Hand-over note after the visit to the wholesaler that supplies FPV hobby shops and flying clubs.

They want a ready-built 3.5-inch FPV quadcopter: radio-controlled, flown through goggles from its own live camera. Their pilots outgrow indoor craft and want something light for fields and woodland. They will take 5,000 a year.

What they need:
- Under 250 g ready to fly, the legal class limit, with an 85 g battery and a 35 g stripped action camera aboard.
- It drops into a 220 x 220 x 70 mm case pocket with propellers and aerials on and the battery out.
- At the battery's nominal 14.8 V, full throttle lifts at least six times the ready-to-fly weight. Full throttle comes in bursts of seconds.
- At least 8 minutes of mixed flying without the action camera.
- Crashes are normal. A 70 N knock from below at any one corner, or sideways at the top, must not leave it bent.
- Used outdoors in dry weather, from grass and dust.

It must take what pilots already own:
- Four-cell 750 mAh lithium packs, 16.8 V full, with an XT30 plug and a 15 x 1.5 mm strap.
- Standard 3.5-inch propellers: 1.5 mm shaft, two M2 screws 5 mm apart.
- A 14 mm wide flying camera with an M2 thread in each side, tilted by hand from level to 40 degrees up.
- An action camera whose holder ends in a 5.5 mm thick tongue with an M2 cross-bolt.
- Replacement flight electronics on 25.5 mm or 20 mm square M2 patterns, and a later digital video unit on 20 mm.

Our side: the usual metal, sheet, casting and plastics shops, rubber and finishing, electronics assembly, and stockists for motor materials, radio modules, connectors and fasteners.

# The design

**Weight, lift and the knock**

I start from the legal limit. Six times 250 g is 14.7 N, or 3.7 N per rotor, so I size each corner for 4 N. The other load that matters is the 70 N knock. It is over seventeen times the thrust, so it sizes the structure.

For the main structure I compare separate bolted arms with one plate. An arm is about 55 mm from motor to deck corner, so a knock under the motor puts 70 × 55 = 3,850 N mm into its root. Two screws 10 mm apart would each see 385 N, in a joint that can work loose. One plate has no such joint, so it wins.

Carbon laminate would be the lightest sheet. At 1.6 against 2.8 g/cm³ it would save about 10 g on a plate that I estimate at 24 g in aluminium. But our shops work metal and plastics, and the mass limit can bear 10 g. I choose 7075-T6, 3 mm thick, which also bends before it snaps.

The arms lie under the blades, so I want them narrow: 5 mm. A bare 5 x 3 mm arm has a section modulus of 7.5 mm³, and 3,850 / 7.5 = 513 MPa is past the alloy's yield of about 480 MPa. So each arm gets a slanting brace that joins it 27.5 mm inboard of the motor. Just outside the brace the stress falls to 70 × 27.5 / 7.5 = 257 MPa. Further in, beam and brace share the load. I estimate that the whole arm takes a set at about 90 N under the motor, still to be tested.

**Where the blades may pass**

The motors sit on a square, 53 mm from the centre each way. At 50 mm the blades would cut about 2 mm into the camera cage. At 53 mm they clear it by 1.5 mm and each other by 17 mm. The swept square is 195 mm, inside the case pocket.

The battery hangs below the deck, against a 2 mm rubber pad that keeps it off the 1.3 mm screw heads. That leaves the top free for the action camera and aerials. The strap passes through two 16 x 2 mm slots, inboard of the motor leads.

Above the deck, four 23 mm posts carry a 1.5 mm top plate. The flying camera sits between two 2 mm cage plates, 14 mm apart. Their tabs drop into slots in both plates, so they need no screws of their own. The shoulders stand 0.04 mm above the posts, so the top plate is sprung down on them and holds them. An M2 screw through each cage plate clamps the camera and keeps its tilt.

An upright video aerial would reach 29.5 + 41 = 70.5 mm and miss the pocket. Leaning it back 45 degrees brings the top to 62 mm.

The bottom plate is routed, because it has pockets and narrow slots. The cage plates are routed too: their 1.6 mm slot is narrower than the sheet is thick, which is hard on a punch. The top plate has no hole or web narrower than its thickness, so it is stamped. Both aerials and the action camera sit in moulded TPU mounts that give in a crash. At 5,000 a year a mould suits them better than printing.

**The drives**

I estimate that a three-blade propeller of 2-inch pitch gives 4 N at 40,000 rpm for 27 mN m, which is 0.027 × 4,189 = 113 W. A small motor geared 3:1 would have to turn at 120,000 rpm, so I drive directly with a brushless outrunner, nine slots and twelve poles. Nineteen turns a tooth give about 2.7 mN m per ampere, so full throttle takes 10 A. The motor is rated at 20 mN m and peaks at 30, so this is a load for seconds. In level flight at 216 g each rotor lifts 0.53 N and needs about 27 × 0.53 / 4 = 3.6 mN m, or 1.3 A.

The propeller is screwed to the bell, so the drive torque bypasses the shaft. Thrust pulls the shaft up against an E-clip and washer under the lower bearing, and that bearing pushes on a step in the base. The clip turns inside a hole in the arm. Each motor pad is hollowed 2 mm from below, which leaves a 1 mm floor: an M2 x 3 screw then gets 2 mm of thread, and its head is shielded.

At 40,000 rpm a 0.105 g magnet at about 7.8 mm radius pulls outward with 14 N. It therefore sits inside a steel ring, which also closes the magnetic circuit. Base and bell are turned and milled from 7075. The stator is eleven stamped 0.35 mm sheets, our thinnest. The iron sees 6 × 667 = 4,000 Hz, so thinner sheet would run cooler.

**Current for seconds**

One flight board carries control, receiver and all four motor drives; separate boards would add a level to the stack. It stands on silicone grommets on the 25.5 mm pattern, with the video transmitter above it. Camera and transmitter take 0.75 A of its 1.5 A, 5 V supply.

Three twisted leads run along each arm under cloth tape, dip through the arm's window and rise to pads under the board, where they are soldered. A plug small enough to fit there bears 3 A, and a motor lead sees up to 11 A. The aerial leads leave through the open rear of the top plate. The battery leads end in an XT30 with a capacitor across it.

A 40 A fuse stands on the board beside the red lead's pad and feeds all that lies behind it. The motors' peak of 44 A is 1.1 times its rating, which it bears for the seconds of a climb. I estimate 60 milliohms in pack, plug and leads, so a short draws 16.8 / 0.06 = 280 A, seven times the rating, and opens it.

**Putting it together**

The stator is bonded, coated and wound before it goes on the base. The rotor slides in, and the clip snaps on from the side, underneath. Motors are screwed to the plate, then come board, transmitter, posts, camera with cage, top plate, mounts and aerials. The motor leads are soldered before the transmitter goes on, with the iron in the 6 mm gap under the board's edge. Propellers go on last. Every frame screw head underneath lies outside the battery pad, so a motor comes off with four screws, once the tape round its leads is cut and the leads are unsoldered.

**Against the note**

- Under 250 g: met on estimate. I aimed for 87 g without battery and expect about 96 g with aluminium plates; 96 + 85 + 35 = 216 g. To be weighed.
- Case pocket: met, about 195 x 195 x 62 mm with the battery lead tucked in.
- Six times the weight: to be tested. At 14.8 V I expect 37,400 rpm, so 4 × (37.4/40)² = 3.5 N a rotor, or 6.6 times 216 g.
- Eight minutes: missed on estimate, still to be tested. At a mean of 5 A, 0.75 Ah lasts 9 minutes if the pack is flown empty, but only 7.2 if the pilot lands with a fifth left. Eight needs a mean of 0.6 × 60 / 8 = 4.5 A. A carbon plate would not surely save that tenth, so I ask the buyer whether 7.2 will do.
- 70 N knock: to be tested. The arm is estimated at 90 N under the motor. At its tip, 12 mm further out, that becomes 90 × 55 / 67 = 74 N, a thin margin. Sideways at the top, the posts see about 107 MPa if the soft mounts under their upper screws let those ends tilt.
- Strap, XT30, propeller, 14 mm camera and action camera fits: met. The 15 x 1.5 mm strap has 16 x 2 mm slots, the plug is an XT30, the motor has a 1.5 mm shaft and two M2 threads 5 mm apart, the cage is 14 mm wide inside, and the action camera's fork is 5.5 mm wide at its foot.
- Tilt from 0 to 40 degrees: met. The camera stays 3.8 mm above the deck and 1.8 mm below the top plate. It has no stop; only the leads limit it.
- 25.5 and 20 mm patterns: met, with 2.2 mm holes for both in the bottom plate and for 20 mm in the top plate. A video unit shares its front two holes with the action camera mount.
- Dry outdoor use: to be tested. The motors are open, and grit can get in.

These weak spots stay open. The battery plug and leads bear 15 A for good, but four motors can draw 44 A at their peak. Changing a motor takes an iron. The board has no heat sink and relies on propeller wash. The battery plug, its leads and the board stand full throttle only for seconds, so the board's program cuts back to 15 A after a few; a heat test sets how many, and long climbs suffer. The fuse sits on the board, so it can't cut off a short in the battery lead, its plug or the capacitor. Before release it must move to the plug, with the capacitor behind it; the plug itself stays unfused, which I put to the buyer. At about 29 degrees of tilt the lens rim stands 0.6 mm ahead of the cage; a longer nose would eat into the 1.5 mm to the blades, so the camera's pivot has to move back 1 mm. A direct blow on a motor's bell goes into its very small bearings, whose static load rating I still have to check against 70 N.

Next:

1. Measure the heat at full throttle and set the time of the cut-back from it.
2. Move the fuse and the camera's pivot, check the bearings' load rating, then weigh the craft and run the tests still open above.
3. Get the buyer's answer on flight time and the unfused plug.

All three hold up its release.

design.py (build123d, millimetres) builds the pieces and their assembly, and ends with product, the parts list, where each made piece names the folder of its shop programs. Its other words: bodies: what moves as one, the first standing still; joins: how the copies of a body hold; joints: a tree, each at 0 in the pose drawn; holds_by: the pair that keeps a setting, or hand, or load; cables: drawn only; order: each copy with the way it comes from, and how far; show: about six seconds of the product at work; in_place: wound, tied or threaded where it sits; yearly: how many are made in a year; spec: the ratings, loads, sizes and flows of such a product; drives: what moves each axis; tools: tool points with their payload; balances: it walks, flies, swims or balances. Part 1 of 2:

FILE: design.py
import math

from build123d import *


M2, M2_PITCH, M2_CLEAR = 2, 0.4, 2.2
HEAD_D, HEAD_H, NUT_H = 3.5, 1.3, 1.6

# Bottom plate. An arm's sizes are u along it from the centre and v across it, toward the craft's side.
MOTOR_XY, ARM_ANGLE = 53, 45
ARM_LENGTH = MOTOR_XY / math.cos(math.radians(ARM_ANGLE))
PAD_L, PAD_W, PAD_T, PAD_R = 40, 14, 2, 3  # the battery pad keeps the pack off the screw heads
PLATE_T = 3
DECK = PAD_T + PLATE_T
BEAM_W, BRACE_END, SIDE_NOTCH = 5, 47.5, 19.5
MOTOR_PAD = [(-10.5, BEAM_W / 2, 4), (-5.5, 6.8, 2), (0, 5.2, 6), (5.5, 7.2, 1.5), (9.5, 3.5, 6)]  # u from the motor, v, radius
PAD_TIP, PAD_TIP_R, BUMPER_HOLE_AT, BUMPER_HOLE_D = 13.8, 2.5, 7.5, 3
NOSE = [(23, 4.8, 1.2), (34.6, 4.8, 1.5), (34.6, 11.2, 2.5), (16, 12.5, 1.2)]
TAIL = [(-16, 12.5, 1.2), (-25.5, 14, 2.5), (-31.5, 8, 2), (-20, 2.5, 2)]
ARM_WINDOW = [(1.7, 11.2, 0.9), (7.7, 11.2, 0.9), (26, 29.5, 0.8), (1.7, 15.8, 0.9)]
MOTOR_PCD, CLIP_HOLE_D = 9, 4.8  # standard 9 mm motor mount, four M2
STACK, SPARE = 25.5, 20  # standard 25.5 x 25.5 and 20 x 20 board patterns, M2
STRAP_Y, STRAP_SLOT_L, STRAP_SLOT_W = 8, 16, 2  # for a battery strap up to 15 x 1.5, inboard of the motor leads
DECK_WINDOWS = [(0, 14, 9), (15, 9, 10), (-13, 7, 8)]  # x, length, width; they save weight under the board
DECK_WINDOW_R = 3
POCKET_DEPTH, POCKET_TIP = 2, 12.2  # each motor pad is hollowed from below, which also shields the screw heads
MOTOR_POCKET = [(-5.6, 5.8, 1.8), (0, 4.2, 6), (5.2, 6, 1.6), (8.7, 2.8, 6)]

# Posts, top plate and camera cage
POST_D, POST_L, POST_THREAD, POST_CHAMFER = 3.5, 23, 6, 0.15
POST_DRILL_DEPTH = 7.5
FRONT_POST, REAR_POST = (21, 9.3), (-24.5, 10)
TOP_T = 1.5
ROOF = DECK + POST_L + TOP_T
TOP_OUTLINE = [(22, 4, 2.5), (29.5, 6, 1), (29.5, 11, 1.5), (9, 13.8, 3), (1, 6, 3), (-9, 14.3, 3), (-18, 11.8, 6),
               (-27.5, 14, 2.8), (-27.5, 6.5, 2.8), (-22, 7.3, 2), (-10.3, 4.2, 1.2), (-12.3, 1.5, 3)]
TOP_HOLES = [(-3.2, 7.5), (5.5, 3.5)]  # x, diameter
CAGE_T, CAMERA_W = 2, 14  # standard 14 mm nano camera bay
CAGE_Y = (CAMERA_W + CAGE_T) / 2
LOW_TAB, HIGH_TAB, TAB_PLAY, TAB_LEAD, RELIEF_D = (26.5, 31.5), (24.7, 27.2), 0.2, 0.5, 1.1  # tabs and their slots
LOW_TAB_PLAY, CAGE_SQUEEZE = 0.1, 0.04  # the low tab drops into its slot, and the top plate is sprung down on the shoulders to hold it
CAGE_H, HIGH_SLOT_L, HIGH_SLOT_W = POST_L + CAGE_SQUEEZE, HIGH_TAB[1] - HIGH_TAB[0] - 3 * TAB_PLAY, CAGE_T + TAB_PLAY
PIVOT_X, PIVOT_H, PIVOT_SLOT_L, PIVOT_SLOT_W = 30.5, 12, 8.5, 1.6
CAMERA_TILT, TILT_RANGE = 25, (0, 40)
CAGE_NOSE = [(33.6, 0, 0.3), (34.2, 7.3, 0.7), (39.6, 8.3, 1.5), (39.8, 17.5, 12), (33.3, 22.5, 1), (32.3, 24.6, 0.8), (30, 24.6, 0.6), (30, CAGE_H, 0)]
CAGE_BACK = [(23.4, CAGE_H, 0.3), (23.4, 21.5, 0.5), (26.8, 19.5, 1.5), (23.6, 13.5, 4), (24.3, 0, 0.3)]
CAGE_WINDOWS = [[(29, 15, 0.9), (37.5, 15, 0.7), (30.3, 21.3, 1.2)],
                [(27.5, 2.2, 0.8), (32, 2.8, 0.8), (32, 9.2, 0.8), (27.5, 9.2, 0.8)]]

MOUNT_T, MOUNT_SEAT, SEAT_D, DRAFT, MOUNT_EDGE, MOUNT_BLEND = 3, 2.2, 4, 1, 0.5, 0.8
MOUNT_OUTLINE = [(22.5, 4.6, 0), (29.3, 7, 1), (29.3, 11, 1.5), (6.8, 13.3, 3), (6.8, 7.5, 2), (9.5, 4.5, 2)]
LUG_X, LUG_L, LUG_T, LUG_GAP, LUG_H, LUG_R, LUG_HOLE_H, WEB_H = 19.5, 7, 3, 5.5, 13.3, 2.5, 9.8, 5.5
TAIL_T, TAIL_SEAT, TAIL_BAR_W = 2.5, 1.6, 6.4
TUBE_X, TUBE_LEAN, TUBE_D, TUBE_L, TUBE_NOSE = -18.5, 45, 6.4, 14, 1.5
TUBE_GRIP, TUBE_LEAD, COAX_WAY_D = 0.15, 0.4, 2.6  # the stalk stops on a step, through which its lead and U.FL plug pass
DIPOLE_X, DIPOLE_H, CLIP_D, CLIP_W, CLIP_GAP, CLIP_SLIT, CLIP_MOUTH = -32.5, 2.6, 5.2, 4, 6.6, 0.8, 1.6

# Antennas
STALK_D, STALK_FROM, NECK_FROM, NECK_D, CAP_FROM, CAP_D, CAP_L = 3.5, 3, 24, 6, 28, 13.5, 13
CAP_TOP_D, CAP_FOOT_D, CAP_SEAM_H, CAP_SEAM = 12.8, 11, 2.2, 0.2
DIPOLE_D, DIPOLE_L, BALUN_D, BALUN_L = 1.2, 52, 3.6, 6

# Motor 1404, 9 slots and 12 poles
FLANGE_D, FLANGE_T, LEG_W, LEG_FILLET = 12.8, 2, 4, 1.6
SHOULDER_D, STATOR_Z, TUBE_OD, TUBE_TOP, STEP_D = 7, 3.7, 6.36, 8, 4.2
BEARING_D, BEARING_OD, BEARING_W, INNER_RING_D, OUTER_RING_D, BEARING_PRESS = 2, 5, 2.5, 2.9, 3.9, 0.01
BEARING_SEAT = BEARING_OD - BEARING_PRESS
LEAD_IN = 0.15
STATOR_D, STATOR_BORE, YOKE_D, SHOE_D, TOOTH_W, SLOT_MOUTH, SLOT_R, SLOTS = 14, 6.4, 8, 12.9, 1.3, 1.2, 0.2, 9
SHEET_T, SHEETS = 0.35, 11
STATOR_FLAT = 2.95  # from the axis: it lines the sheets up on the stacking mandrel and clocks the stator on the base
TUBE_FLAT = STATOR_FLAT - (STATOR_BORE - TUBE_OD) / 2
STACK_H, COAT_T = SHEETS * SHEET_T, 0.1
COIL_FROM, COIL_TO, COIL_SIDES, COIL_END = 4.15, 6.15, (0.7, 1.1), 0.95  # a coil's build at the tooth's root and tip, and over its ends
COIL_TURNS, COIL_WIRE_D = 19, 0.25  # on each tooth, for 3500 rpm per volt
POLES, AIR_GAP, MAGNET_H, MAGNET_W, MAGNET_PLAY, COMB_H = 12, 0.2, 4, 3.2, 0.06, 0.8
BELL_D, RING_BORE, RING_Z, RING_H, RING_PRESS = 18, 16.6, 3.2, 5.4, 0.06
SPIGOT_H, RIM_H, RIM_W, RECESS_D, RECESS_CHAMFER, HUB_Z, HUB_D, HUB_STEP, BELL_TOP = 1, 0.6, 0.5, 15, 0.7, 9, 8.6, 0.4, 11.3
SPOKES, SPOKE_W, WINDOW_FROM, WINDOW_TO, WINDOW_R = 10, 0.7, 4.4, 7.9, 0.8
SHAFT_D, SHAFT_PRESS, SHAFT_END, SHAFT_TOP, PROP_SHAFT_D = 2, 0.02, -1.5, 15.5, 1.5
WASHER_T, END_PLAY = 0.2, 0.1
CLIP_GROOVE_D, CLIP_GROOVE_W, CLIP_T, CLIP_OD = 1.5, 0.45, 0.4, 4  # standard DIN 6799 1.5

# Propeller 3.5 x 2 x 3 on the standard T-mount: 1.5 mm shaft, two M2 at 5 mm
PROP_PITCH, PROP_HUB_D, PROP_HUB_H, PROP_SCREWS, PROP_BORE, BLADES = 50.8, 10, 4.7, 5, 1.55, 3
BLADE_RISE, BLADE_MID, BLADE_EDGE, CAMBER, HUB_EDGE = 3.5, 2.25, 0.4, 0.02, 0.4  # sections and twist
BLADE = [(3, 5.8, 1.9, 0), (6, 7.2, 1.7, 0), (9.5, 9.4, 1.45, 0), (14, 10.6, 1.3, 0), (20, 10, 1.2, 0), (28, 8.6, 1.1, 0),
         (35, 7.2, 1, 0), (40, 6.2, 1, 0), (43, 5.4, 1, -0.1), (44.4, 4, 1, -0.7)]
MOTORS = [(-1, -1, 266), (1, -1, 278), (-1, 1, 213), (1, 1, 201)]  # sign of x, sign of y, angle of the rotor

BOARD, BOARD_T, BOARD_RECESS, BOARD_EAR, BOARD_CHAMFER, BOARD_HOLE_D, BOARD_SLOT = 32, 1.2, 0.8, 8.5, 1.6, 3.4, 2
GROMMET_D, GROMMET_LOW, GROMMET_HIGH = 4.4, 4.4, 2.6
BOARD_Z = DECK + NUT_H + GROMMET_LOW
BOARD_TOP = BOARD_Z + BOARD_T
PHASE_PAD, PHASE_PITCH = (4.5, 13.4), 2  # the motor leads' places under the board
FUSE_AT, FUSE_L, FUSE_W = (-9, -7), 10.1, 3.1  # on the board, between the red lead's pad and the video transmitter's edge
BATTERY_PAD, CAMERA_PAD, VIDEO_PAD, PAD_PITCH, RADIO_SOCKET = (-12.9, 8.4), (14, -7), (14, 3), 1.5, (-12.6, 3)  # the leads' places on the board
VTX_Z, VTX_SIZE, VTX_T, VTX_EAR_W = BOARD_TOP + GROMMET_HIGH, 18, 0.8, 4.4

# Leads
SIGNAL_D, SIGNAL_PITCH, BOOT_H, BOOT_T = 0.8, 1.25, 2.5, 0.25  # the boot holds the camera's leads at their pads
LEAD_D, LEAD_TWIST, TAPE_FROM, TAPE_L, TAPE_T = 1.2, 14, 48, 14, 0.25
BUNDLE_R = 0.6 * LEAD_D
BUNDLE_H = BUNDLE_R + LEAD_D / 2
XT30_AT, XT30_TURN, XT30_L, XT30_W, XT30_H, XT30_PITCH, CUP_D, CUP_L = (-88, -8), 196, 9, 10.2, 5.2, 5, 2.6, 3.5  # standard XT30U-M
GRIP_RIBS, RIB_PITCH, RIB_DEPTH = 5, 1.2, 0.25
CAN_D, CAN_L, CAN_FROM, CAN_LEG_D, SLEEVE_T, BATTERY_WIRE_D, WIRE_LIFT = 5, 11, 5.5, 0.5, 0.1, 2.3, 2.9

UP = (Align.CENTER, Align.CENTER, Align.MIN)
DOWN = (Align.CENTER, Align.CENTER, Align.MAX)
SIDES = (-1, 1)


def on_arm(u, v, sx=1, sy=1):
    c, s = math.cos(math.radians(ARM_ANGLE)), math.sin(math.radians(ARM_ANGLE))
    return sx * (u * c - v * s), sy * (u * s + v * c)


def flipped(corners, sx=1, sy=1):
    """The corners mirrored, still running anticlockwise."""
    return [(sx * x, sy * y, r) for x, y, r in corners][::sx * sy]


def both_sides(corners):
    return corners + flipped(corners, sy=-1)


def rounded(corners):
    """A sketch through corners (x, y, radius)."""
    with BuildSketch() as sketch:
        with BuildLine():
            FilletPolyline(*[c[:2] for c in corners], radius=[c[2] for c in corners], close=True)
        make_face()
    return sketch.sketch


def turned(profile):
    """The half section through (radius, z), ready to revolve."""
    with BuildSketch(Plane.XZ) as sketch:
        Polygon(*profile, align=None)
    return sketch.sketch


def square(pitch):
    return [(sx * pitch / 2, sy * pitch / 2) for sx, sy, _ in MOTORS]


POSTS = [(x, s * y) for x, y in (FRONT_POST, REAR_POST) for s in SIDES]
MOUNT_BOLTS = [(SPARE / 2, s * SPARE / 2) for s in SIDES]
MOTOR_CENTRES = square(2 * MOTOR_XY)
MOTOR_BOLTS = [(x + dx * MOTOR_PCD / 2, y + dy * MOTOR_PCD / 2) for x, y in MOTOR_CENTRES for dx, dy in ((1, 0), (0, 1), (-1, 0), (0, -1))]


def low_tab_slots():
    length, width = LOW_TAB[1] - LOW_TAB[0] + LOW_TAB_PLAY, CAGE_T + LOW_TAB_PLAY
    with BuildSketch() as sketch:
        with Locations(*[(sum(LOW_TAB) / 2, s * CAGE_Y) for s in SIDES]):
            Rectangle(length, width)
            with GridLocations(length - RELIEF_D, width, 2, 2):
                Circle(RELIEF_D / 2)  # the cutter's corner reliefs
    return sketch.sketch


def motor_pocket():
    """Under the motor of an arm that lies along +x."""
    side = [(ARM_LENGTH + u, v, r) for u, v, r in MOTOR_POCKET]
    return rounded([*[(u, -v, r) for u, v, r in side], (ARM_LENGTH + POCKET_TIP, 0, 1.6), *side[::-1]])


def make_bottom_plate():
    arm = [*[(*on_arm(ARM_LENGTH + u, -v), r) for u, v, r in MOTOR_PAD], (*on_arm(ARM_LENGTH + PAD_TIP, 0), PAD_TIP_R),
           *[(*on_arm(ARM_LENGTH + u, v), r) for u, v, r in MOTOR_PAD[::-1]], (*on_arm(BRACE_END, BEAM_W / 2), 2)]
    with BuildPart() as plate:
        extrude(rounded(both_sides([*NOSE, *arm, (0, SIDE_NOTCH, 1.2), *flipped(arm, sx=-1), *TAIL])), PLATE_T)
        for sx, sy, _ in MOTORS:
            extrude(rounded(flipped(ARM_WINDOW, sx, sy)), PLATE_T, mode=Mode.SUBTRACT)
        extrude(low_tab_slots(), PLATE_T, mode=Mode.SUBTRACT)
        with BuildSketch():
            with GridLocations(0, 2 * STRAP_Y, 1, 2):
                SlotOverall(STRAP_SLOT_L, STRAP_SLOT_W)
            for x, length, width in DECK_WINDOWS:
                with Locations((x, 0)):
                    RectangleRounded(length, width, DECK_WINDOW_R)
        extrude(amount=PLATE_T, mode=Mode.SUBTRACT)
        with BuildSketch():
            with PolarLocations(0, len(MOTORS), start_angle=ARM_ANGLE):
                add(motor_pocket())
        extrude(amount=POCKET_DEPTH, mode=Mode.SUBTRACT)
        with Locations(*MOTOR_BOLTS, *POSTS, *square(STACK), *square(SPARE)):
            Hole(M2_CLEAR / 2)
        with Locations(*MOTOR_CENTRES):
            Hole(CLIP_HOLE_D / 2)
        with Locations(*[on_arm(ARM_LENGTH + BUMPER_HOLE_AT, 0, sx, sy) for sx, sy, _ in MOTORS]):
            Hole(BUMPER_HOLE_D / 2)
    return plate.part


def make_top_plate():
    with BuildPart() as plate:
        extrude(rounded(both_sides(TOP_OUTLINE)), TOP_T)
        with BuildSketch():
            with Locations(*[(sum(HIGH_TAB) / 2, s * CAGE_Y) for s in SIDES]):
                SlotCenterToCenter(HIGH_SLOT_L, HIGH_SLOT_W)
        extrude(amount=TOP_T, mode=Mode.SUBTRACT)
        with Locations(*POSTS, *square(SPARE)):
            Hole(M2_CLEAR / 2)
        for x, d in TOP_HOLES:
            with Locations((x, 0)):
                Hole(d / 2)
    return plate.part


# The cutter's corner reliefs at the cage plate's tabs and horn
RELIEFS = [*[(x + s * RELIEF_D / 2, z) for tab, z in ((LOW_TAB, 0), (HIGH_TAB, CAGE_H)) for x, s in zip(tab, SIDES)], (CAGE_NOSE[-1][0] - RELIEF_D / 2, CAGE_H)]


def make_cage_plate():
    low, high = TAB_PLAY - PLATE_T, POST_L + TOP_T - TAB_PLAY
    low_tab = [(LOW_TAB[0], 0, 0), (LOW_TAB[0], low, TAB_LEAD), (LOW_TAB[1], low, TAB_LEAD), (LOW_TAB[1], 0, 0)]
    high_tab = [(HIGH_TAB[1], CAGE_H, 0), (HIGH_TAB[1], high, TAB_LEAD), (HIGH_TAB[0], high, TAB_LEAD), (HIGH_TAB[0], CAGE_H, 0)]
    with BuildPart() as plate:
        extrude(rounded([*low_tab, *CAGE_NOSE, *high_tab, *CAGE_BACK]), CAGE_T)
        for window in CAGE_WINDOWS:
            extrude(rounded(window), CAGE_T, mode=Mode.SUBTRACT)
        with BuildSketch():
            with Locations((PIVOT_X, PIVOT_H)):
                SlotOverall(PIVOT_SLOT_L, PIVOT_SLOT_W)
                Circle(M2_CLEAR / 2)  # the camera screw's seat in the slot
        extrude(amount=CAGE_T, mode=Mode.SUBTRACT)
        with Locations(*RELIEFS):
            Hole(RELIEF_D / 2)
    return plate.part


def make_post():
    with BuildPart() as post:
        Cylinder(POST_D / 2, POST_L, align=UP)
        chamfer(post.edges().filter_by(GeomType.CIRCLE), POST_CHAMFER)
        with Locations(Plane.XY.offset(POST_L), -Plane.XY):
            Hole(M2 / 2, POST_THREAD)
            Hole((M2 - M2_PITCH) / 2, POST_DRILL_DEPTH)
    return post.part


def make_battery_pad():
    with BuildPart() as pad:
        with BuildSketch():
            RectangleRounded(PAD_L, PAD_W, PAD_R)
        extrude(amount=PAD_T)
    return pad.part


def edges_at(part, z):
    return part.edges().filter_by(lambda e: all(abs((e @ t).Z - z) < 1e-3 for t in (0, 0.5, 1)))


def make_camera_mount():
    with BuildPart() as fork:
        with BuildSketch():
            with Locations((LUG_X, 0)):
                Rectangle(LUG_L, LUG_GAP + 2 * LUG_T)
        extrude(amount=LUG_H, taper=DRAFT / 2)
        fillet(edges_at(fork, LUG_H).filter_by(Axis.Y), LUG_R)
        fillet([edge for s in SIDES for edge in fork.faces().sort_by(Axis.Y)[min(s, 0)].edges() if edge.center().Z > 1], MOUNT_EDGE)
        with BuildSketch(Plane.YZ.offset(LUG_X)) as gap:
            with Locations((0, WEB_H)):
                Trapezoid(LUG_GAP, LUG_H, 90 + DRAFT / 2, align=(Align.CENTER, Align.MIN))
            fillet(gap.vertices().group_by(Axis.Y)[0], MOUNT_EDGE)
        extrude(amount=LUG_L, both=True, mode=Mode.SUBTRACT)
    with BuildPart() as mount:
        extrude(rounded(both_sides(MOUNT_OUTLINE)), MOUNT_T, taper=DRAFT)
        fillet(edges_at(mount, MOUNT_T), MOUNT_EDGE)
        add(fork.part)
        fillet(edges_at(mount, MOUNT_T).filter_by(lambda e: fork.part.is_inside(e @ 0.5)), MOUNT_BLEND)
        with Locations((LUG_X, 0, LUG_HOLE_H)):
            Cylinder(M2_CLEAR / 2, LUG_GAP + 2 * LUG_T, rotation=(90, 0, 0), mode=Mode.SUBTRACT)
        with Locations(*[(x, y, MOUNT_T) for x, y in POSTS[:2]]):
            CounterBoreHole(M2_CLEAR / 2, SEAT_D / 2, MOUNT_T - MOUNT_SEAT, MOUNT_T)
        with Locations(*MOUNT_BOLTS):
            Hole(M2_CLEAR / 2)
    return mount.part


TUBE_AXIS = Pos(TUBE_X, 0, 0) * Rot(0, -TUBE_LEAN, 0)


def tube_bore():
    """The stalk's seat with its lead-in and step, along z."""
    seat, c = (STALK_D - TUBE_GRIP) / 2, TUBE_LEAD
    with BuildPart() as bore:
        revolve(turned([(0, -TUBE_D / 2), (COAX_WAY_D / 2, -TUBE_D / 2), (COAX_WAY_D / 2, STALK_FROM), (seat, STALK_FROM), (seat, TUBE_L - 2 * c), (seat + c, TUBE_L), (0, TUBE_L)]), Axis.Z)
    return bore.part


def make_antenna_mount():
    half, inside, rear, lean = TAIL_BAR_W / 2, CLIP_GAP / 2, DIPOLE_X - CLIP_D / 2, 2 * DIPOLE_H * math.tan(math.radians(DRAFT))
    front, back, end = REAR_POST[0] + half, REAR_POST[0] - half, REAR_POST[1] + half
    plan = [(front, end, half - 0.1), (back, end, half - 0.1), (back, inside + CLIP_W, 2.2), (rear - 1, inside + CLIP_W, 0), (rear - 1, inside, 0), (back, inside, 2.5)]
    side = [(rear, 0, 0), (0, 0, 0), (0, TAIL_T, 0), (rear + CLIP_D, TAIL_T, 0.8), (rear + CLIP_D - lean, 2 * DIPOLE_H, 1.8), (rear + lean, 2 * DIPOLE_H, 2.2)]
    with BuildPart() as tube:
        with Locations((0, 0, TUBE_L)):
            Cylinder(TUBE_D / 2, TUBE_L + TUBE_NOSE, align=DOWN)
        fillet(edges_at(tube, TUBE_L), MOUNT_EDGE)
        fillet(edges_at(tube, -TUBE_NOSE), TUBE_NOSE)
    with BuildPart() as mount:
        extrude(rounded(both_sides(plan)), 2 * CLIP_D)
        draft(mount.faces().filter_by(Plane.XY, reverse=True), Plane.XY, DRAFT)
        extrude(Plane.XZ * rounded(side), end + 1, both=True, mode=Mode.INTERSECT)
        fillet(mount.faces().filter_by(Plane.XY).sort_by(SortBy.AREA)[-2].edges().filter_by(Axis.Y, reverse=True), MOUNT_EDGE)
        with Locations(TUBE_AXIS):
            add(tube.part)
        fillet(mount.edges(Select.NEW).filter_by(lambda e: e.center().Z > 0.01), MOUNT_BLEND)
        with BuildSketch(Plane.XZ):
            with Locations((DIPOLE_X, DIPOLE_H)):
                Circle(DIPOLE_D / 2)
                Rectangle(CLIP_SLIT, CLIP_D, align=(Align.CENTER, Align.MIN))
                Polygon((0, DIPOLE_H - CLIP_MOUTH), (CLIP_MOUTH / 2, DIPOLE_H), (-CLIP_MOUTH / 2, DIPOLE_H), align=None)  # lead-in
        extrude(amount=end, both=True, mode=Mode.SUBTRACT)
        with Locations(TUBE_AXIS):
            add(tube_bore(), mode=Mode.SUBTRACT)
        split(bisect_by=Plane.XY)
        with Locations(*[(x, y, TAIL_T) for x, y in POSTS[2:]]):
            CounterBoreHole(M2_CLEAR / 2, SEAT_D / 2, TAIL_T - TAIL_SEAT, TAIL_T)
    return mount.part


def cross():
    """The motor base's four legs."""
    with BuildSketch() as legs:
        Rectangle(FLANGE_D + 2, LEG_W)
        Rectangle(LEG_W, FLANGE_D + 2)
        fillet(legs.vertices().sort_by_distance((0, 0, 0))[:4], LEG_FILLET)
    return legs.sketch


def make_motor_base():
    bore, step, c = BEARING_SEAT / 2, STEP_D / 2, LEAD_IN
    with BuildPart() as base:
        revolve(turned([(bore + c, 0), (FLANGE_D / 2, 0), (FLANGE_D / 2, FLANGE_T), (SHOULDER_D / 2, FLANGE_T), (SHOULDER_D / 2, STATOR_Z),
                        (TUBE_OD / 2, STATOR_Z), (TUBE_OD / 2, TUBE_TOP - c), (TUBE_OD / 2 - c, TUBE_TOP), (bore + c, TUBE_TOP), (bore, TUBE_TOP - c),
                        (bore, TUBE_TOP - BEARING_W), (step, TUBE_TOP - BEARING_W), (step, BEARING_W), (bore, BEARING_W), (bore, c)]), Axis.Z)
        with BuildSketch():
            Circle(FLANGE_D)
            add(cross(), mode=Mode.SUBTRACT)
        extrude(amount=FLANGE_T, mode=Mode.SUBTRACT)
        with PolarLocations(MOTOR_PCD / 2, 4):
            Cylinder(M2 / 2, FLANGE_T, align=UP, mode=Mode.SUBTRACT)
        with Locations((TUBE_FLAT, 0, STATOR_Z)):
            Box(TUBE_OD, TUBE_OD, TUBE_TOP, align=(Align.MIN, Align.CENTER, Align.MIN), mode=Mode.SUBTRACT)
    return base.part


def winding_slot(coat=0):
    """One slot of a lamination, between two teeth, opening toward +x."""
    with BuildSketch() as slot:
        Circle(SHOE_D / 2 - coat)
        Circle(YOKE_D / 2 + coat, mode=Mode.SUBTRACT)
        half = math.pi / SLOTS
        apex = (TOOTH_W / 2 + coat) / math.sin(half)
        Polygon((apex, 0), *[(STATOR_D, s * (STATOR_D - apex) * math.tan(half)) for s in SIDES], align=None, mode=Mode.INTERSECT)
        fillet(slot.vertices(), SLOT_R - coat)
        with Locations((STATOR_D / 2, 0)):
            Rectangle(2, SLOT_MOUTH - 2 * coat)
    return slot.sketch


def stator_star(coat=0):
    with BuildSketch() as star:
        Circle(STATOR_D / 2)
        with PolarLocations(0, SLOTS, start_angle=180 / SLOTS):
            add(winding_slot(coat), mode=Mode.SUBTRACT)
    return star.sketch


def make_lamination():
    with BuildPart() as sheet:
        extrude(stator_star(), SHEET_T)
        with BuildSketch():
            Circle(STATOR_BORE / 2)
            with Locations((STATOR_FLAT, 0)):
                Rectangle(STATOR_BORE, STATOR_BORE, align=(Align.MIN, Align.CENTER), mode=Mode.SUBTRACT)
        extrude(amount=SHEET_T, mode=Mode.SUBTRACT)
    return sheet.part


def make_stack_coat():
    """Epoxy fused over the slots' walls, the punched edges and both ends of the stack; bore, seat and rim stay bare."""
    with BuildPart() as coat:
        extrude(Pos(0, 0, -COAT_T) * stator_star(COAT_T), STACK_H + 2 * COAT_T)
        extrude(stator_star(), STACK_H, mode=Mode.SUBTRACT)
        Hole(SHOULDER_D / 2 + COAT_T)
    return coat.part


def make_winding():
    """Three layers of wire on each tooth, which fill two thirds of the coil's section."""
    tooth_w, tooth_h = TOOTH_W + 2 * COAT_T, STACK_H + 2 * COAT_T
    with BuildPart() as coil:
        for x, build in zip((COIL_FROM, COIL_TO), COIL_SIDES):
            with BuildSketch(Plane.YZ.offset(x)):
                RectangleRounded(tooth_w + 2 * build, tooth_h + 2 * COIL_END, 1.1)
        loft()
        fillet(coil.edges().group_by(Axis.X)[-1], 0.35)
        Box(STATOR_D, tooth_w, tooth_h, mode=Mode.SUBTRACT)
    with BuildPart() as winding:
        with Locations((0, 0, STACK_H / 2)):
            with PolarLocations(0, SLOTS):
                add(coil.part)
        revolve(turned([(COIL_FROM - 0.4, -0.6), (COIL_FROM + 0.3, -0.6), (COIL_FROM + 0.3, -0.2), (COIL_FROM - 0.4, -0.2)]), Axis.Z)  # links between coils
    return winding.part


RIM_Z = RING_Z + RING_H
SPIGOT_Z, WINDOW_FLOOR = RIM_Z - SPIGOT_H, HUB_Z - RECESS_CHAMFER - 0.1
COMB_Z, COMB_D = SPIGOT_Z - COMB_H, RING_BORE - 2 * LEAD_IN  # the comb's teeth stand between the magnets
CONE_FOOT, CONE_TOP = (BELL_D / 2 - RIM_W, RIM_Z + RIM_H + RIM_W / 2), (HUB_D / 2, BELL_TOP - HUB_STEP)


def bell_window():
    with BuildSketch() as window:
        Circle(WINDOW_TO)
        half = math.pi / SPOKES
        apex = SPOKE_W / 2 / math.sin(half)
        edge = lambda x, s: (x, s * (x - apex) * math.tan(half))
        Polygon(edge(WINDOW_FROM, 1), edge(WINDOW_FROM, -1), edge(BELL_D, -1), edge(BELL_D, 1), align=None, mode=Mode.INTERSECT)
        fillet(window.vertices(), WINDOW_R)
    return window.sketch


def make_bell():
    spigot, bore = (RING_BORE + RING_PRESS) / 2, BEARING_D / 2
    with BuildPart() as bell:
        revolve(turned([(bore, HUB_Z + LEAD_IN), (bore + LEAD_IN, HUB_Z), (RECESS_D / 2 - RECESS_CHAMFER, HUB_Z), (RECESS_D / 2, HUB_Z - RECESS_CHAMFER), (RECESS_D / 2, COMB_Z),
                        (COMB_D / 2, COMB_Z), (COMB_D / 2, SPIGOT_Z), (spigot, SPIGOT_Z + LEAD_IN), (spigot, RIM_Z), (BELL_D / 2, RIM_Z), (BELL_D / 2, RIM_Z + RIM_H),
                        CONE_FOOT, CONE_TOP, (HUB_D / 2, BELL_TOP), (bore, BELL_TOP)]), Axis.Z)
        with BuildSketch(Plane.XY.offset(SPIGOT_Z)):
            with PolarLocations(RECESS_D / 2, POLES):
                Rectangle(2, MAGNET_W + MAGNET_PLAY)
        extrude(amount=-COMB_H, mode=Mode.SUBTRACT)
        with BuildSketch(Plane.XY.offset(WINDOW_FLOOR)):
            with PolarLocations(0, SPOKES):
                add(bell_window())
            with PolarLocations(PROP_SCREWS / 2, 2, start_angle=90):
                Circle(M2 / 2)
        extrude(amount=BELL_TOP, mode=Mode.SUBTRACT)
    return bell.part


def make_flux_ring():
    with BuildPart() as ring:
        with Locations((0, 0, RING_Z)):
            Cylinder(BELL_D / 2, RING_H, align=UP)
        chamfer(ring.edges().sort_by(Axis.Z)[0], LEAD_IN)
        Hole(RING_BORE / 2)
        chamfer(ring.edges().group_by(Axis.Z)[-1].sort_by(SortBy.RADIUS)[0], LEAD_IN)
    return ring.part


def make_magnet():
    with BuildPart() as magnet:
        with BuildSketch(Plane.XY.offset(SPIGOT_Z)):
            Circle(RING_BORE / 2 - 0.02)
            Circle(STATOR_D / 2 + AIR_GAP, mode=Mode.SUBTRACT)
            Rectangle(RING_BORE, MAGNET_W, align=(Align.MIN, Align.CENTER), mode=Mode.INTERSECT)
        extrude(amount=-MAGNET_H)
    return magnet.part


GROOVE_BOTTOM = -WASHER_T - END_PLAY - CLIP_T
GROOVE_TOP = GROOVE_BOTTOM + CLIP_GROOVE_W


def make_shaft():
    """The bell is pressed down to the collar, which stands on the upper bearing's inner ring."""
    r, collar, seat, end, c = SHAFT_D / 2, INNER_RING_D / 2, (BEARING_D + SHAFT_PRESS) / 2, PROP_SHAFT_D / 2, LEAD_IN
    with BuildPart() as shaft:
        revolve(turned([(0, SHAFT_END), (r - c, SHAFT_END), (r, SHAFT_END + c), (r, GROOVE_BOTTOM), (CLIP_GROOVE_D / 2, GROOVE_BOTTOM),
                        (CLIP_GROOVE_D / 2, GROOVE_TOP), (r, GROOVE_TOP), (r, TUBE_TOP), (collar, TUBE_TOP), (collar, HUB_Z), (seat, HUB_Z), (seat, BELL_TOP - c),
                        (seat - c, BELL_TOP), (end, BELL_TOP), (end, SHAFT_TOP - c), (end - c, SHAFT_TOP), (0, SHAFT_TOP)]), Axis.Z)
    return shaft.part


def make_ring(bore, outside, height):
    """Washers and bearing rings."""
    with BuildPart() as ring:
        Cylinder(outside / 2, height, align=UP)
        Hole(bore / 2)
    return ring.part


def make_e_clip():
    with BuildPart() as clip:
        with BuildSketch():
            Circle(CLIP_OD / 2)
            Circle(CLIP_GROOVE_D / 2, mode=Mode.SUBTRACT)
            Rectangle(CLIP_OD, 0.85 * CLIP_GROOVE_D, align=(Align.MIN, Align.CENTER), mode=Mode.SUBTRACT)
        extrude(amount=CLIP_T)
    return clip.part


def blade_line(row, side):
    """Points from trailing to leading edge at one radius: side 1 is the back, -1 the face, 0 the mean line."""
    radius, chord, thickness, sweep = row
    angle = min(math.atan(PROP_PITCH / (2 * math.pi * radius)), math.asin(min(BLADE_RISE / chord, 1))) - 2 * CAMBER  # the pitch is that of the line of no lift
    points = []
    for t in (0, 0.1, 0.22, 0.38, 0.55, 0.72, 0.85, 0.94, 1):
        depth = BLADE_EDGE + (thickness - BLADE_EDGE) * math.sin(math.pi * t ** 1.3) ** 0.4
        z = BLADE_MID + (t - 0.5) * chord * math.sin(angle) + 4 * CAMBER * chord * t * (1 - t) + side * depth / 2
        points.append(Vector(radius, sweep + (t - 0.5) * chord * math.cos(angle), z))
    return points


def blade_section(row):
    back, face = blade_line(row, 1), blade_line(row, -1)
    with BuildLine() as section:
        Spline(*back)
        Line(back[-1], face[-1])
        Spline(*face[::-1])
        Line(face[0], back[0])
    return Face(section.wire())


def make_propeller_ccw():
    with BuildPart() as blade:
        loft([blade_section(row) for row in BLADE])
    with BuildPart() as propeller:
        with BuildSketch():
            Circle(PROP_HUB_D / 2)
        extrude(amount=PROP_HUB_H, taper=DRAFT)
        fillet(edges_at(propeller, PROP_HUB_H), HUB_EDGE)
        with PolarLocations(0, BLADES):
            add(blade.part)
        Hole(PROP_BORE / 2)
        with PolarLocations(PROP_SCREWS / 2, 2, start_angle=90):
            Hole(M2_CLEAR / 2)
    return propeller.part


def make_propeller_cw():
    with BuildPart() as propeller:
        add(mirror(make_propeller_ccw(), Plane.XZ, mode=Mode.PRIVATE))
    return propeller.part


def board_outline():
    edge, inner = BOARD / 2, BOARD / 2 - BOARD_RECESS
    corner = [(inner, BOARD_EAR, 0), (edge, BOARD_EAR + BOARD_RECESS, 0), (edge, edge - BOARD_CHAMFER, 0)]
    corner += [(y, x, r) for x, y, r in corner[::-1]]
    with BuildSketch() as outline:
        add(rounded(both_sides(corner + flipped(corner, sx=-1))))
        with PolarLocations(STACK / math.sqrt(2), 4, start_angle=45):
            Circle(BOARD_HOLE_D / 2, mode=Mode.SUBTRACT)
            Rectangle(BOARD, BOARD_SLOT, align=(Align.MIN, Align.CENTER), mode=Mode.SUBTRACT)
    return outline.sketch


def make_flight_board():
    with BuildPart() as board:
        extrude(board_outline(), BOARD_T)
    return board.part


def make_grommet():
    r, waist, c = GROMMET_D / 2, BOARD_HOLE_D / 2, 0.4
    low, high = -GROMMET_LOW, BOARD_T + GROMMET_HIGH
    with BuildPart() as grommet:
        revolve(turned([(M2 / 2 + 0.05, low), (r - c, low), (r, low + c), (r, 0), (waist, 0), (waist, BOARD_T), (r, BOARD_T),
                        (r, high - c), (r - c, high), (M2 / 2 + 0.05, high)]), Axis.Z)
    return grommet.part


def make_fuse():
    with BuildPart() as fuse:
        Box(FUSE_L, FUSE_W, FUSE_W, align=UP)
    return fuse.part


VTX_TURN, VTX_SOCKET, VTX_PADS = -45, (-6, -6), (-1, 6.5)


def make_video_transmitter():
    with BuildPart() as vtx:
        with BuildSketch():
            RectangleRounded(VTX_SIZE, VTX_SIZE, 1.5)
            SlotCenterToCenter(STACK * math.sqrt(2), VTX_EAR_W)
            with PolarLocations(STACK / math.sqrt(2), 2):
                Circle(M2_CLEAR / 2, mode=Mode.SUBTRACT)
        extrude(amount=VTX_T)
        for x, y, length, width, height in ((3.5, 2, 6, 6, 0.9), (-4, 3.5, 4, 4, 0.9), (0, -5.5, 3, 3, 0.8), (5.5, -5, 3.2, 2.5, 0.7), (-5, -1, 2, 1.2, 1), (*VTX_SOCKET, 2.6, 2.6, 0.4)):
            with Locations((x, y, VTX_T)):
                Box(length, width, height, align=UP)
        with Locations((*VTX_SOCKET, VTX_T)):
            Cylinder(1, 2, align=UP)  # U.FL socket with its plug
    return vtx.part


# Camera, along +x from its pivot
SENSOR_X, SENSOR_T, SENSOR_SIZE, HOLDER, HOLDER_FRONT, CAMERA_LUG, LENS_D, LENS_FRONT, CAMERA_THREAD = -3.3, 1.2, 13.6, 9.6, 3, 3.6, 10, 8.6, 3.6
LENS_FLUTES, FLUTE_D, FLUTE_DEPTH, GLASS_D = 12, 2, 0.25, 3.4
BARREL_D, BARREL_PITCH, BARREL_BACK = 7, 0.35, -1  # standard M7 x 0.35 lens mount


def make_camera_board():
    with BuildPart() as board:
        with BuildSketch(Plane.YZ.offset(SENSOR_X)):
            RectangleRounded(SENSOR_SIZE, SENSOR_SIZE, 0.8)
        extrude(amount=-SENSOR_T)
        with Locations((SENSOR_X - SENSOR_T - 1, 0, 4)):
            Box(2, 6, 3)  # three-pin socket with its plug
        with Locations(*[(SENSOR_X + 0.35, y, z) for y, z in ((-5.8, 3.8), (5.8, 3.8), (-5.8, -3.8), (5.8, -3.8), (-2, 5.8), (3, 5.8))]):
            Box(0.7, 1.2, 1.4)
        with Locations((SENSOR_X + 0.35, 0, 0)):
            Box(0.7, 5.2, 4)  # image sensor
    return board.part


def make_lens_holder():
    with BuildPart() as holder:
        with BuildSketch(Plane.YZ.offset(SENSOR_X)):
            RectangleRounded(HOLDER, HOLDER, 0.6)
        extrude(amount=HOLDER_FRONT - SENSOR_X)
        Box(CAMERA_LUG, CAMERA_W, CAMERA_LUG)
        with Locations(Plane.XZ.offset(CAMERA_W / 2), (-Plane.XZ).offset(CAMERA_W / 2)):
            Hole(M2 / 2, CAMERA_THREAD)
        with Locations(Plane.YZ.offset(HOLDER_FRONT)):
            Hole(BARREL_D / 2)
    return holder.part


def make_lens():
    with BuildPart() as lens:
        with BuildSketch():
            with BuildLine():
                Polyline((LENS_FRONT - 0.3, 0), (BARREL_BACK, 0), (BARREL_BACK, BARREL_D / 2), (HOLDER_FRONT, BARREL_D / 2), (HOLDER_FRONT, 4),
                         (5, 4), (6, LENS_D / 2), (LENS_FRONT - 0.3, LENS_D / 2), (LENS_FRONT, LENS_D / 2 - 0.3), (LENS_FRONT, 4), (LENS_FRONT - 0.3, 4),
                         (LENS_FRONT - 0.8, 2.6), (LENS_FRONT - 0.5, 2.2), (LENS_FRONT - 0.5, GLASS_D / 2), (LENS_FRONT - 0.8, GLASS_D / 2))
                RadiusArc((LENS_FRONT - 0.8, GLASS_D / 2), (LENS_FRONT - 0.3, 0), 3.2)
            make_face()
        revolve(axis=Axis.X)
        with BuildSketch(Plane.YZ.offset(LENS_FRONT)):
            with PolarLocations((LENS_D + FLUTE_D) / 2 - FLUTE_DEPTH, LENS_FLUTES):
                Circle(FLUTE_D / 2)
        extrude(amount=HOLDER_FRONT - LENS_FRONT, mode=Mode.SUBTRACT)
    return lens.part


def make_video_antenna():
    stalk, seam, top = STALK_D / 2, CAP_FROM + CAP_SEAM_H, CAP_FROM + CAP_L
    profile = rounded([(0, STALK_FROM, 0), (stalk - LEAD_IN, STALK_FROM, 0), (stalk, STALK_FROM + 3 * LEAD_IN, 0), (stalk, NECK_FROM, 0), (NECK_D / 2, NECK_FROM, 0.6),
                       (NECK_D / 2, CAP_FROM, 1.2), (CAP_FOOT_D / 2, CAP_FROM, 1), (CAP_D / 2 - CAP_SEAM, seam, 0), (CAP_D / 2, seam, 0), (CAP_TOP_D / 2, top, 1.8), (0, top, 0)])
    with BuildPart() as antenna:
        revolve(Plane.XZ * profile, Axis.Z)
    return antenna.part


def make_radio_antenna():
    with BuildPart() as antenna:
        Cylinder(BALUN_D / 2, BALUN_L, rotation=(90, 0, 0))
        fillet(antenna.edges().filter_by(GeomType.CIRCLE), 0.6)
        Cylinder(DIPOLE_D / 2, DIPOLE_L, rotation=(90, 0, 0))
        Cylinder(1.1, BALUN_D, align=DOWN)
    return antenna.part


def make_tape_wrap():
    def section(more):
        w, top = BEAM_W / 2 + more, 2 * BUNDLE_H + more
        return [(-w, -PLATE_T - more, more), (w, -PLATE_T - more, more), (w, 0.8 + more / 2, 1), (BUNDLE_H + more / 2, top, 1 + more), (-BUNDLE_H - more / 2, top, 1 + more), (-w, 0.8 + more / 2, 1)]
    with BuildPart() as tape:
        with BuildSketch(Plane.YZ.offset(TAPE_FROM)):
            add(rounded(section(TAPE_T)))
            add(rounded(section(0)), mode=Mode.SUBTRACT)
        extrude(amount=TAPE_L)
    return tape.part


def make_battery_plug():
    """Along +x from the back of its body; the solder cups point to -x."""
    w, h = XT30_W / 2, XT30_H / 2
    shell = lambda t: both_sides([(w - t, h - t, 0.3), (1.5 - w + t / 2, h - t, 0.5), (t - w, h - 1.5 - t / 2, 0.5)])
    with BuildPart() as plug:
        with BuildSketch(Plane.YZ):
            add(rounded(shell(0)))
        extrude(amount=XT30_L)
        with BuildSketch(Plane.YZ.offset(XT30_L)):
            add(rounded(shell(0.6)))
            with GridLocations(XT30_PITCH, 0, 2, 1):
                Circle(1, mode=Mode.SUBTRACT)
        extrude(amount=-6, mode=Mode.SUBTRACT)
        with Locations((XT30_L / 2 - 1, 0, 0)):
            with GridLocations(RIB_PITCH, XT30_W, GRIP_RIBS, 2):
                Cylinder(RIB_DEPTH, XT30_H, mode=Mode.SUBTRACT)
    return plug.part


def make_solder_cup():
    with BuildPart() as cup:
        Cylinder(CUP_D / 2, CUP_L, rotation=(0, -90, 0), align=UP)
    return cup.part


def make_capacitor():
    legs = XT30_PITCH - CUP_D - CAN_LEG_D
    with BuildPart() as can:
        with BuildSketch(Plane.YZ.offset(-CAN_FROM)):
            Circle(CAN_D / 2)
        extrude(amount=-CAN_L)
        fillet(can.edges().filter_by(GeomType.CIRCLE), 0.4)
        with BuildSketch(Plane.YZ.offset(-CAN_FROM)):
            with GridLocations(legs, 0, 2, 1):
                Circle(CAN_LEG_D / 2)
        extrude(amount=CAN_FROM - 1)
    return can.part


def make_potting():
    """Resin between the two poles, round the capacitor's legs."""
    with BuildPart() as potting:
        with BuildSketch(Plane.YZ):
            RectangleRounded(XT30_PITCH - BATTERY_WIRE_D, CAN_D - 1.4, 0.6)
        extrude(amount=-CAN_FROM)
        add(make_capacitor(), mode=Mode.SUBTRACT)
        with GridLocations(0, XT30_PITCH, 1, 2):
            add(make_solder_cup(), mode=Mode.SUBTRACT)
    return potting.part


def make_sleeve():
    """From the plug's back over cups, joints, leads and can."""
    rounds = [(0, 0, CAN_D), *[(s * XT30_PITCH / 2, z, d) for s in SIDES for z, d in ((WIRE_LIFT, BATTERY_WIRE_D), (0, CUP_D))]]
    with BuildPart() as sleeve:
        with BuildSketch(Plane.YZ):
            for more, mode in ((SLEEVE_T, Mode.ADD), (0, Mode.SUBTRACT)):
                with BuildLine(mode=Mode.PRIVATE) as hull:
                    [CenterArc((y, z), d / 2 + more, 0, 360) for y, z, d in rounds]
                make_hull(hull.edges(), mode=mode)
        extrude(amount=-CAN_FROM - CAN_L)
    return sleeve.part


def make_lead_boot():
    with BuildPart() as boot:
        with BuildSketch():
            SlotCenterToCenter(2 * PAD_PITCH, SIGNAL_D + 2 * BOOT_T, rotation=90)
            SlotCenterToCenter(2 * PAD_PITCH, SIGNAL_D, rotation=90, mode=Mode.SUBTRACT)
        extrude(amount=BOOT_H)
    return boot.part


def make_button_screw(length):
    with BuildPart() as screw:
        with BuildSketch(Plane.XZ):
            with BuildLine():
                Polyline((1, HEAD_H), (0, HEAD_H), (0, -length), (M2 / 2 - 0.2, -length), (M2 / 2, 0.2 - length), (M2 / 2, 0), (HEAD_D / 2, 0), (HEAD_D / 2, 0.3))
                RadiusArc((HEAD_D / 2, 0.3), (1, HEAD_H), -1.8)
            make_face()
        revolve()
        with BuildSketch(Plane.XY.offset(HEAD_H)):
            RegularPolygon(0.65, 6, major_radius=False)
        extrude(amount=-0.9, mode=Mode.SUBTRACT)
    return screw.part


def make_cap_screw(length):
    with BuildPart() as screw:
        revolve(turned([(0, -length), (0.75, -length), (M2 / 2, 0.25 - length), (M2 / 2, 0), (1.9, 0), (1.9, 1.8), (1.75, 2), (0, 2)]), Axis.Z)
        with BuildSketch(Plane.XY.offset(2)):
            RegularPolygon(0.75, 6, major_radius=False)
        extrude(amount=-1.1, mode=Mode.SUBTRACT)
    return screw.part


def make_nut():
    with BuildPart() as nut:
        with BuildSketch():
            RegularPolygon(2, 6, major_radius=False)
            Circle(M2 / 2, mode=Mode.SUBTRACT)
        extrude(amount=NUT_H)
    return nut.part

# Places
MOTOR_SCREW, POST_SCREW, MOUNT_SCREW, CAMERA_SCREW, STACK_SCREW, PROP_SCREW = 3, 8, 8, 5, 16, 7  # lengths
OVER = Rot(180, 0, 0)
ARMS = [Pos(0, 0, DECK) * Rot(0, 0, math.degrees(math.atan2(y, x))) for x, y in MOTOR_CENTRES]
STATORS = [at * Pos(ARM_LENGTH, 0, 0) * Rot(0, 0, -ARM_ANGLE) for at in ARMS]
ROTORS = [Pos(x, y, DECK) * Rot(0, 0, angle) for (x, y), (_, _, angle) in zip(MOTOR_CENTRES, MOTORS)]
PIVOT = (PIVOT_X, 0, DECK + PIVOT_H)
CAMERA_AT = Pos(PIVOT) * Rot(0, -CAMERA_TILT, 0)
VTX_AT = Pos(0, 0, VTX_Z) * Rot(0, 0, VTX_TURN)
ANTENNA_AT = Pos(0, 0, ROOF) * TUBE_AXIS
PLUG_AT = Pos(*XT30_AT, XT30_H / 2) * Rot(0, 0, XT30_TURN)

if __name__ == "__main__":
    cage_plate, post, nut, grommet = make_cage_plate(), make_post(), make_nut(), make_grommet()
    base, lamination, stack_coat, winding = make_motor_base(), make_lamination(), make_stack_coat(), make_winding()
    bell, flux_ring, magnet, shaft, e_clip = make_bell(), make_flux_ring(), make_magnet(), make_shaft(), make_e_clip()
    outer_ring, inner_ring = make_ring(OUTER_RING_D, BEARING_OD, BEARING_W), make_ring(BEARING_D, INNER_RING_D, BEARING_W)
    washer = make_ring(BEARING_D + 0.1, INNER_RING_D, WASHER_T)
    ccw, cw, tape, cup = make_propeller_ccw(), make_propeller_cw(), make_tape_wrap(), make_solder_cup()
    button = {n: make_button_screw(n) for n in (MOTOR_SCREW, POST_SCREW, MOUNT_SCREW, CAMERA_SCREW, STACK_SCREW)}
    prop_screw = make_cap_screw(PROP_SCREW)
    assembly = Compound(children=[
        Pos(0, 0, PAD_T) * make_bottom_plate(),  # Bottom plate-1
        make_battery_pad(),  # Battery pad-1
        Pos(0, 0, DECK + POST_L) * make_top_plate(),  # Top plate-1
        *[Pos(0, s * CAGE_Y + CAGE_T / 2, DECK) * Rot(90, 0, 0) * cage_plate for s in SIDES],  # Cage plate
        *[Pos(x, y, DECK) * post for x, y in POSTS],  # Post
        Pos(0, 0, ROOF) * make_camera_mount(),  # Camera mount-1
        Pos(0, 0, ROOF) * make_antenna_mount(),  # Antenna mount-1
        *[Pos(x, y, PAD_T) * OVER * button[POST_SCREW] for x, y in POSTS],  # Post screw
        *[Pos(x, y, ROOF + (MOUNT_SEAT if x > 0 else TAIL_SEAT)) * button[POST_SCREW] for x, y in POSTS],  # Post screw
        *[Pos(x, y, ROOF + MOUNT_T) * button[MOUNT_SCREW] for x, y in MOUNT_BOLTS],  # Mount screw
        *[Pos(x, y, DECK + POST_L - NUT_H) * nut for x, y in MOUNT_BOLTS],  # Nut
        *[at * base for at in STATORS],  # Motor base
        *[at * Pos(0, 0, STATOR_Z + k * SHEET_T) * lamination for at in STATORS for k in range(SHEETS)],  # Lamination
        *[at * Pos(0, 0, STATOR_Z) * stack_coat for at in STATORS],  # Stack coat
        *[at * Pos(0, 0, STATOR_Z) * winding for at in STATORS],  # Winding
        *[at * Pos(0, 0, z) * outer_ring for at in STATORS for z in (0, TUBE_TOP - BEARING_W)],  # Bearing outer ring
        *[at * Pos(0, 0, z) * inner_ring for at in ROTORS for z in (0, TUBE_TOP - BEARING_W)],  # Bearing inner ring
        *[at * bell for at in ROTORS],  # Bell
        *[at * flux_ring for at in ROTORS],  # Flux ring
        *[at * Rot(0, 0, k * 360 / POLES) * magnet for at in ROTORS for k in range(POLES)],  # Magnet
        *[at * shaft for at in ROTORS],  # Shaft
        *[at * Pos(0, 0, -WASHER_T) * washer for at in ROTORS],  # Thrust washer
        *[at * Pos(0, 0, GROOVE_TOP - CLIP_T) * e_clip for at in ROTORS],  # E-clip
        *[Pos(x, y, PAD_T + POCKET_DEPTH) * OVER * button[MOTOR_SCREW] for x, y in MOTOR_BOLTS],  # Motor screw
        *[ROTORS[k] * Pos(0, 0, BELL_TOP) * ccw for k in (0, 3)],  # Propeller CCW
        *[ROTORS[k] * Pos(0, 0, BELL_TOP) * cw for k in (1, 2)],  # Propeller CW
        *[at * Pos(0, s * PROP_SCREWS / 2, BELL_TOP + PROP_HUB_H) * prop_screw for at in ROTORS for s in SIDES],  # Propeller screw
        *[at * tape for at in ARMS],  # Tape wrap
        *[Pos(x, y, PAD_T) * OVER * button[STACK_SCREW] for x, y in square(STACK)],  # Stack screw
        *[Pos(x, y, DECK) * nut for x, y in square(STACK)],  # Nylon nut
        *[Pos(x, y, VTX_Z + VTX_T * (x * y < 0)) * nut for x, y in square(STACK)],  # Nylon nut
        *[Pos(x, y, BOARD_Z) * grommet for x, y in square(STACK)],  # Grommet
        Pos(0, 0, BOARD_Z) * make_flight_board(),  # Flight board-1
        Pos(*FUSE_AT, BOARD_TOP) * Rot(0, 0, VTX_TURN) * make_fuse(),  # Fuse-1
        Pos(CAMERA_PAD[0], CAMERA_PAD[1] + PAD_PITCH, BOARD_TOP) * make_lead_boot(),  # Lead boot-1
        VTX_AT * make_video_transmitter(),  # Video transmitter-1
        CAMERA_AT * make_camera_board(),  # Camera board-1
        CAMERA_AT * make_lens_holder(),  # Lens holder-1
        CAMERA_AT * make_lens(),  # Lens-1
        *[CAMERA_AT * Pos(0, s * (CAMERA_W / 2 + CAGE_T), 0) * Rot(-90 * s, 0, 0) * button[CAMERA_SCREW] for s in SIDES],  # Camera screw
        ANTENNA_AT * make_video_antenna(),  # Video antenna-1
        Pos(DIPOLE_X, 0, ROOF + DIPOLE_H) * make_radio_antenna(),  # Radio antenna-1
        PLUG_AT * make_battery_plug(),  # Battery plug-1
        *[PLUG_AT * Pos(0, s * XT30_PITCH / 2, 0) * cup for s in SIDES],  # Plug contact
        PLUG_AT * make_capacitor(),  # Capacitor-1
        PLUG_AT * make_potting(),  # Potting-1
        PLUG_AT * make_sleeve(),  # Sleeve-1
    ])


def way(points, first=None, last=None, bodies=None):
    """A cable's points, each with the direction in which it runs there."""
    points = [Vector(p) for p in points]
    legs = [(b - a).normalized() for a, b in zip(points, points[1:])]
    ways = [Vector(first) if first else legs[0], *(a + b for a, b in zip(legs, legs[1:])), Vector(last) if last else legs[-1]]
    return [[body, list(p), list(w.normalized())] for body, p, w in zip(bodies or ["frame"] * len(points), points, ways)]


def motor_lead(sx, sy, phase):
    """From the winding, twisted along the arm and through its window, to the board."""
    across = (phase - 1) * PHASE_PITCH
    points = [(*on_arm(ARM_LENGTH - COIL_TO + 0.6, (1 - phase) * LEAD_D, sx, sy), DECK + STATOR_Z - COAT_T - COIL_END - 0.55)]
    for k in range(11):
        u = ARM_LENGTH - 11 - k * LEAD_TWIST / 4
        turn = math.radians(120 * phase + 90 * k + 30)
        v = 0.2 * max(TAPE_FROM - 2 - u, 0)
        points.append((*on_arm(u, v + BUNDLE_R * math.cos(turn), sx, sy), DECK + BUNDLE_H + BUNDLE_R * math.sin(turn)))
    points.append((sx * (PHASE_PAD[0] + across + 3.4), sy * (PHASE_PAD[1] + 2.6), DECK - 1.6))
    points.append((sx * (PHASE_PAD[0] + across), sy * PHASE_PAD[1], BOARD_Z))
    return {"d": LEAD_D, "finish": "black rubber", "through": way(points, last=(0, 0, 1))}


def at_plug(x, y, z=0):
    return (PLUG_AT * Pos(x, y, z)).position


def battery_lead(side, colour):
    y = -side * XT30_PITCH / 2
    points = [(BATTERY_PAD[0], side * BATTERY_PAD[1], BOARD_TOP), (-19.8, side * 5.9, 17.3), (-30, side * 3.5, 16.5), (-50, side * 3, 9.5),
              at_plug(-CAN_FROM - CAN_L - 1, y, WIRE_LIFT), at_plug(-CAN_FROM - 3.5, y, WIRE_LIFT), at_plug(-CUP_L, y, 0.8)]
    return {"d": BATTERY_WIRE_D, "finish": f"{colour} plastic", "through": way(points, first=(-0.6, -0.2 * side, 1))}


def camera_lead(k, colour):
    y = CAMERA_PAD[1] + k * PAD_PITCH
    end = CAMERA_AT * Pos(SENSOR_X - SENSOR_T - 2, (k - 1) * SIGNAL_PITCH, 4)
    points = [(CAMERA_PAD[0], y, BOARD_TOP), (CAMERA_PAD[0], y, BOARD_TOP + BOOT_H + 2), (17.5, y + 3, 21), end.position]
    return {"d": SIGNAL_D, "finish": f"{colour} plastic", "through": way(points, first=(0, 0, 1), last=(1, 0, -0.3), bodies=["frame"] * 3 + ["camera"])}


def video_lead(k, colour):
    y = VIDEO_PAD[1] + k * PAD_PITCH
    end = VTX_AT * Pos(VTX_PADS[0] + (1.5 - k) * PAD_PITCH, VTX_PADS[1], VTX_T)
    points = [(VIDEO_PAD[0], y, BOARD_TOP), ((VIDEO_PAD[0] + end.position.X) / 2, (y + end.position.Y) / 2, VTX_Z + 3.6), end.position]
    return {"d": SIGNAL_D, "finish": f"{colour} plastic", "through": way(points, first=(0, 0, 1), last=(-0.5, 0, -1))}


def coaxial(points, **ends):
    return {"d": 1.1, "finish": "black rubber", "through": way(points, **ends)}


def copies(piece, first, last=None):
    return [f"{piece}-{n}" for n in range(first, (last or first) + 1)]


def of_motor(piece, n, each=1):
    return copies(piece, (n - 1) * each + 1, n * each)


def propeller(n):
    return {1: "Propeller CCW-1", 2: "Propeller CW-1", 3: "Propeller CW-2", 4: "Propeller CCW-2"}[n]


def rotor(n):
    parts = {"Bell": 1, "Flux ring": 1, "Magnet": POLES, "Shaft": 1, "Thrust washer": 1, "E-clip": 1, "Bearing inner ring": 2, "Propeller screw": 2}
    return [copy for piece, each in parts.items() for copy in of_motor(piece, n, each)] + [propeller(n)]


def motor_joins(n):
    sheets = of_motor("Lamination", n, SHEETS)
    return [*[[sheet, f"Motor base-{n}", "glue"] for sheet in sheets], *[[low, high, "glue"] for low, high in zip(sheets, sheets[1:])],
            [f"Stack coat-{n}", sheets[0], "glue"], [f"Winding-{n}", f"Stack coat-{n}", "tie"],
            *[[ring, f"Motor base-{n}", "press"] for ring in of_motor("Bearing outer ring", n, 2)],
            *[[ring, f"Shaft-{n}", "press"] for ring in of_motor("Bearing inner ring", n, 2)],  # a push fit that a hand pulls apart
            [f"Shaft-{n}", f"Bell-{n}", "press"], [f"E-clip-{n}", f"Shaft-{n}", "snap"],
            [f"Flux ring-{n}", f"Bell-{n}", "press"],  # the magnets' glue also wets this seat
            *[[magnet, f"Flux ring-{n}", "glue"] for magnet in of_motor("Magnet", n, POLES)],
            [f"Tape wrap-{n}", "Bottom plate-1", "glue"]]


ABOVE, BELOW, FOUR = [0, 0, 1], [0, 0, -1], range(1, 5)


def put(names, side=ABOVE, travel=20):
    return {"put": names, "from": list(side), "travel": travel}


def motor_steps(n):
    bearings = list(zip(of_motor("Bearing outer ring", n, 2), of_motor("Bearing inner ring", n, 2)))
    back = math.radians(MOTORS[n - 1][2] + 180)
    magnets = of_motor("Magnet", n, POLES)
    # The north poles go into the comb first, then the south poles; the rotor is then balanced with a dab of putty
    return [{"group": f"rotor {n}", "steps": [{"put": [f"Bell-{n}"]}, put([f"Shaft-{n}"], BELOW), put([f"Flux ring-{n}"], BELOW), put(magnets[::2], BELOW), put(magnets[1::2], BELOW)]},
            # The sheets are bonded on a mandrel with the bore's flat, coated, and wound while free on all sides
            {"group": f"stator {n}", "steps": [*[put([sheet]) for sheet in of_motor("Lamination", n, SHEETS)], {"put": [f"Stack coat-{n}"], "in_place": "poured"},
                                               {"put": [f"Winding-{n}"], "in_place": "wound"}]},
            # The motor is turned over for washer and clip, so that the washer lies on the bearing
            {"group": f"motor {n}", "steps": [{"put": [f"Motor base-{n}"]}, put(list(bearings[0]), BELOW), put(list(bearings[1])), put([f"@stator {n}"]),
                                              put([f"@rotor {n}"]), put([f"Thrust washer-{n}"], BELOW), put([f"E-clip-{n}"], (math.cos(back), math.sin(back), 0), 12)]},
            put([f"@motor {n}"])]


def made(folder, material, finish):
    return {"folder": folder, "material": material, "finish": finish}


def bought(name, finish, material, grams, **more):
    return {"bought": name, "finish": finish, "material": material, "grams": grams, **more}


def thread(male, start, end, d=M2, pitch=M2_PITCH):
    return {"male": male, "d": d, "pitch": pitch, "from": list(start), "to": list(end)}


def lens_thread(male):
    return thread(male, (HOLDER_FRONT, 0, 0), (BARREL_BACK if male else SENSOR_X, 0, 0), BARREL_D, BARREL_PITCH)


def button_screw(length):
    return bought(f"button head socket screw M2x{length} with nylon locking patch", "nickel", "steel", round(0.06 + 0.02 * length, 2), threads=[thread(True, (0, 0, 0), (0, 0, -length))])


PLATE, SMOKE, BEARING, CAMERA = "aluminium 7075-T6", "#45484c clear", "ball bearing MR52ZZ 2x5x2.5", "FPV nano camera 14 mm, 1200 TVL, 1.8 mm lens, 5 V 0.5 W"
XT30 = "XT30U-M battery plug"
CAMERA_PARTS = ["Camera board-1", "Lens holder-1", "Lens-1"]
TORQUE_RATED, TORQUE_PEAK, TOP_RPM = 0.02, 0.03, 40000  # 2.7 mN m per A: 7.5 A rated, 11 A peak

product = {
    "name": "3.5-inch FPV quadcopter",
    "yearly": 5000,
    "pieces": {
        "Bottom plate": made("bottom_plate", PLATE, "black anodised"),
        "Top plate": made("top_plate", PLATE, "black anodised"),
        "Cage plate": made("cage_plate", PLATE, "black anodised"),
        "Post": made("post", "aluminium 6061-T6", "black anodised"),
        "Camera mount": made("camera_mount", "TPU", "#e8232a plastic"),
        "Antenna mount": made("antenna_mount", "TPU", "#e8232a plastic"),
        "Battery pad": made("battery_pad", "rubber CR", "black rubber"),
        "Propeller CCW": made("propeller_ccw", "PC", SMOKE),
        "Propeller CW": made("propeller_cw", "PC", SMOKE),
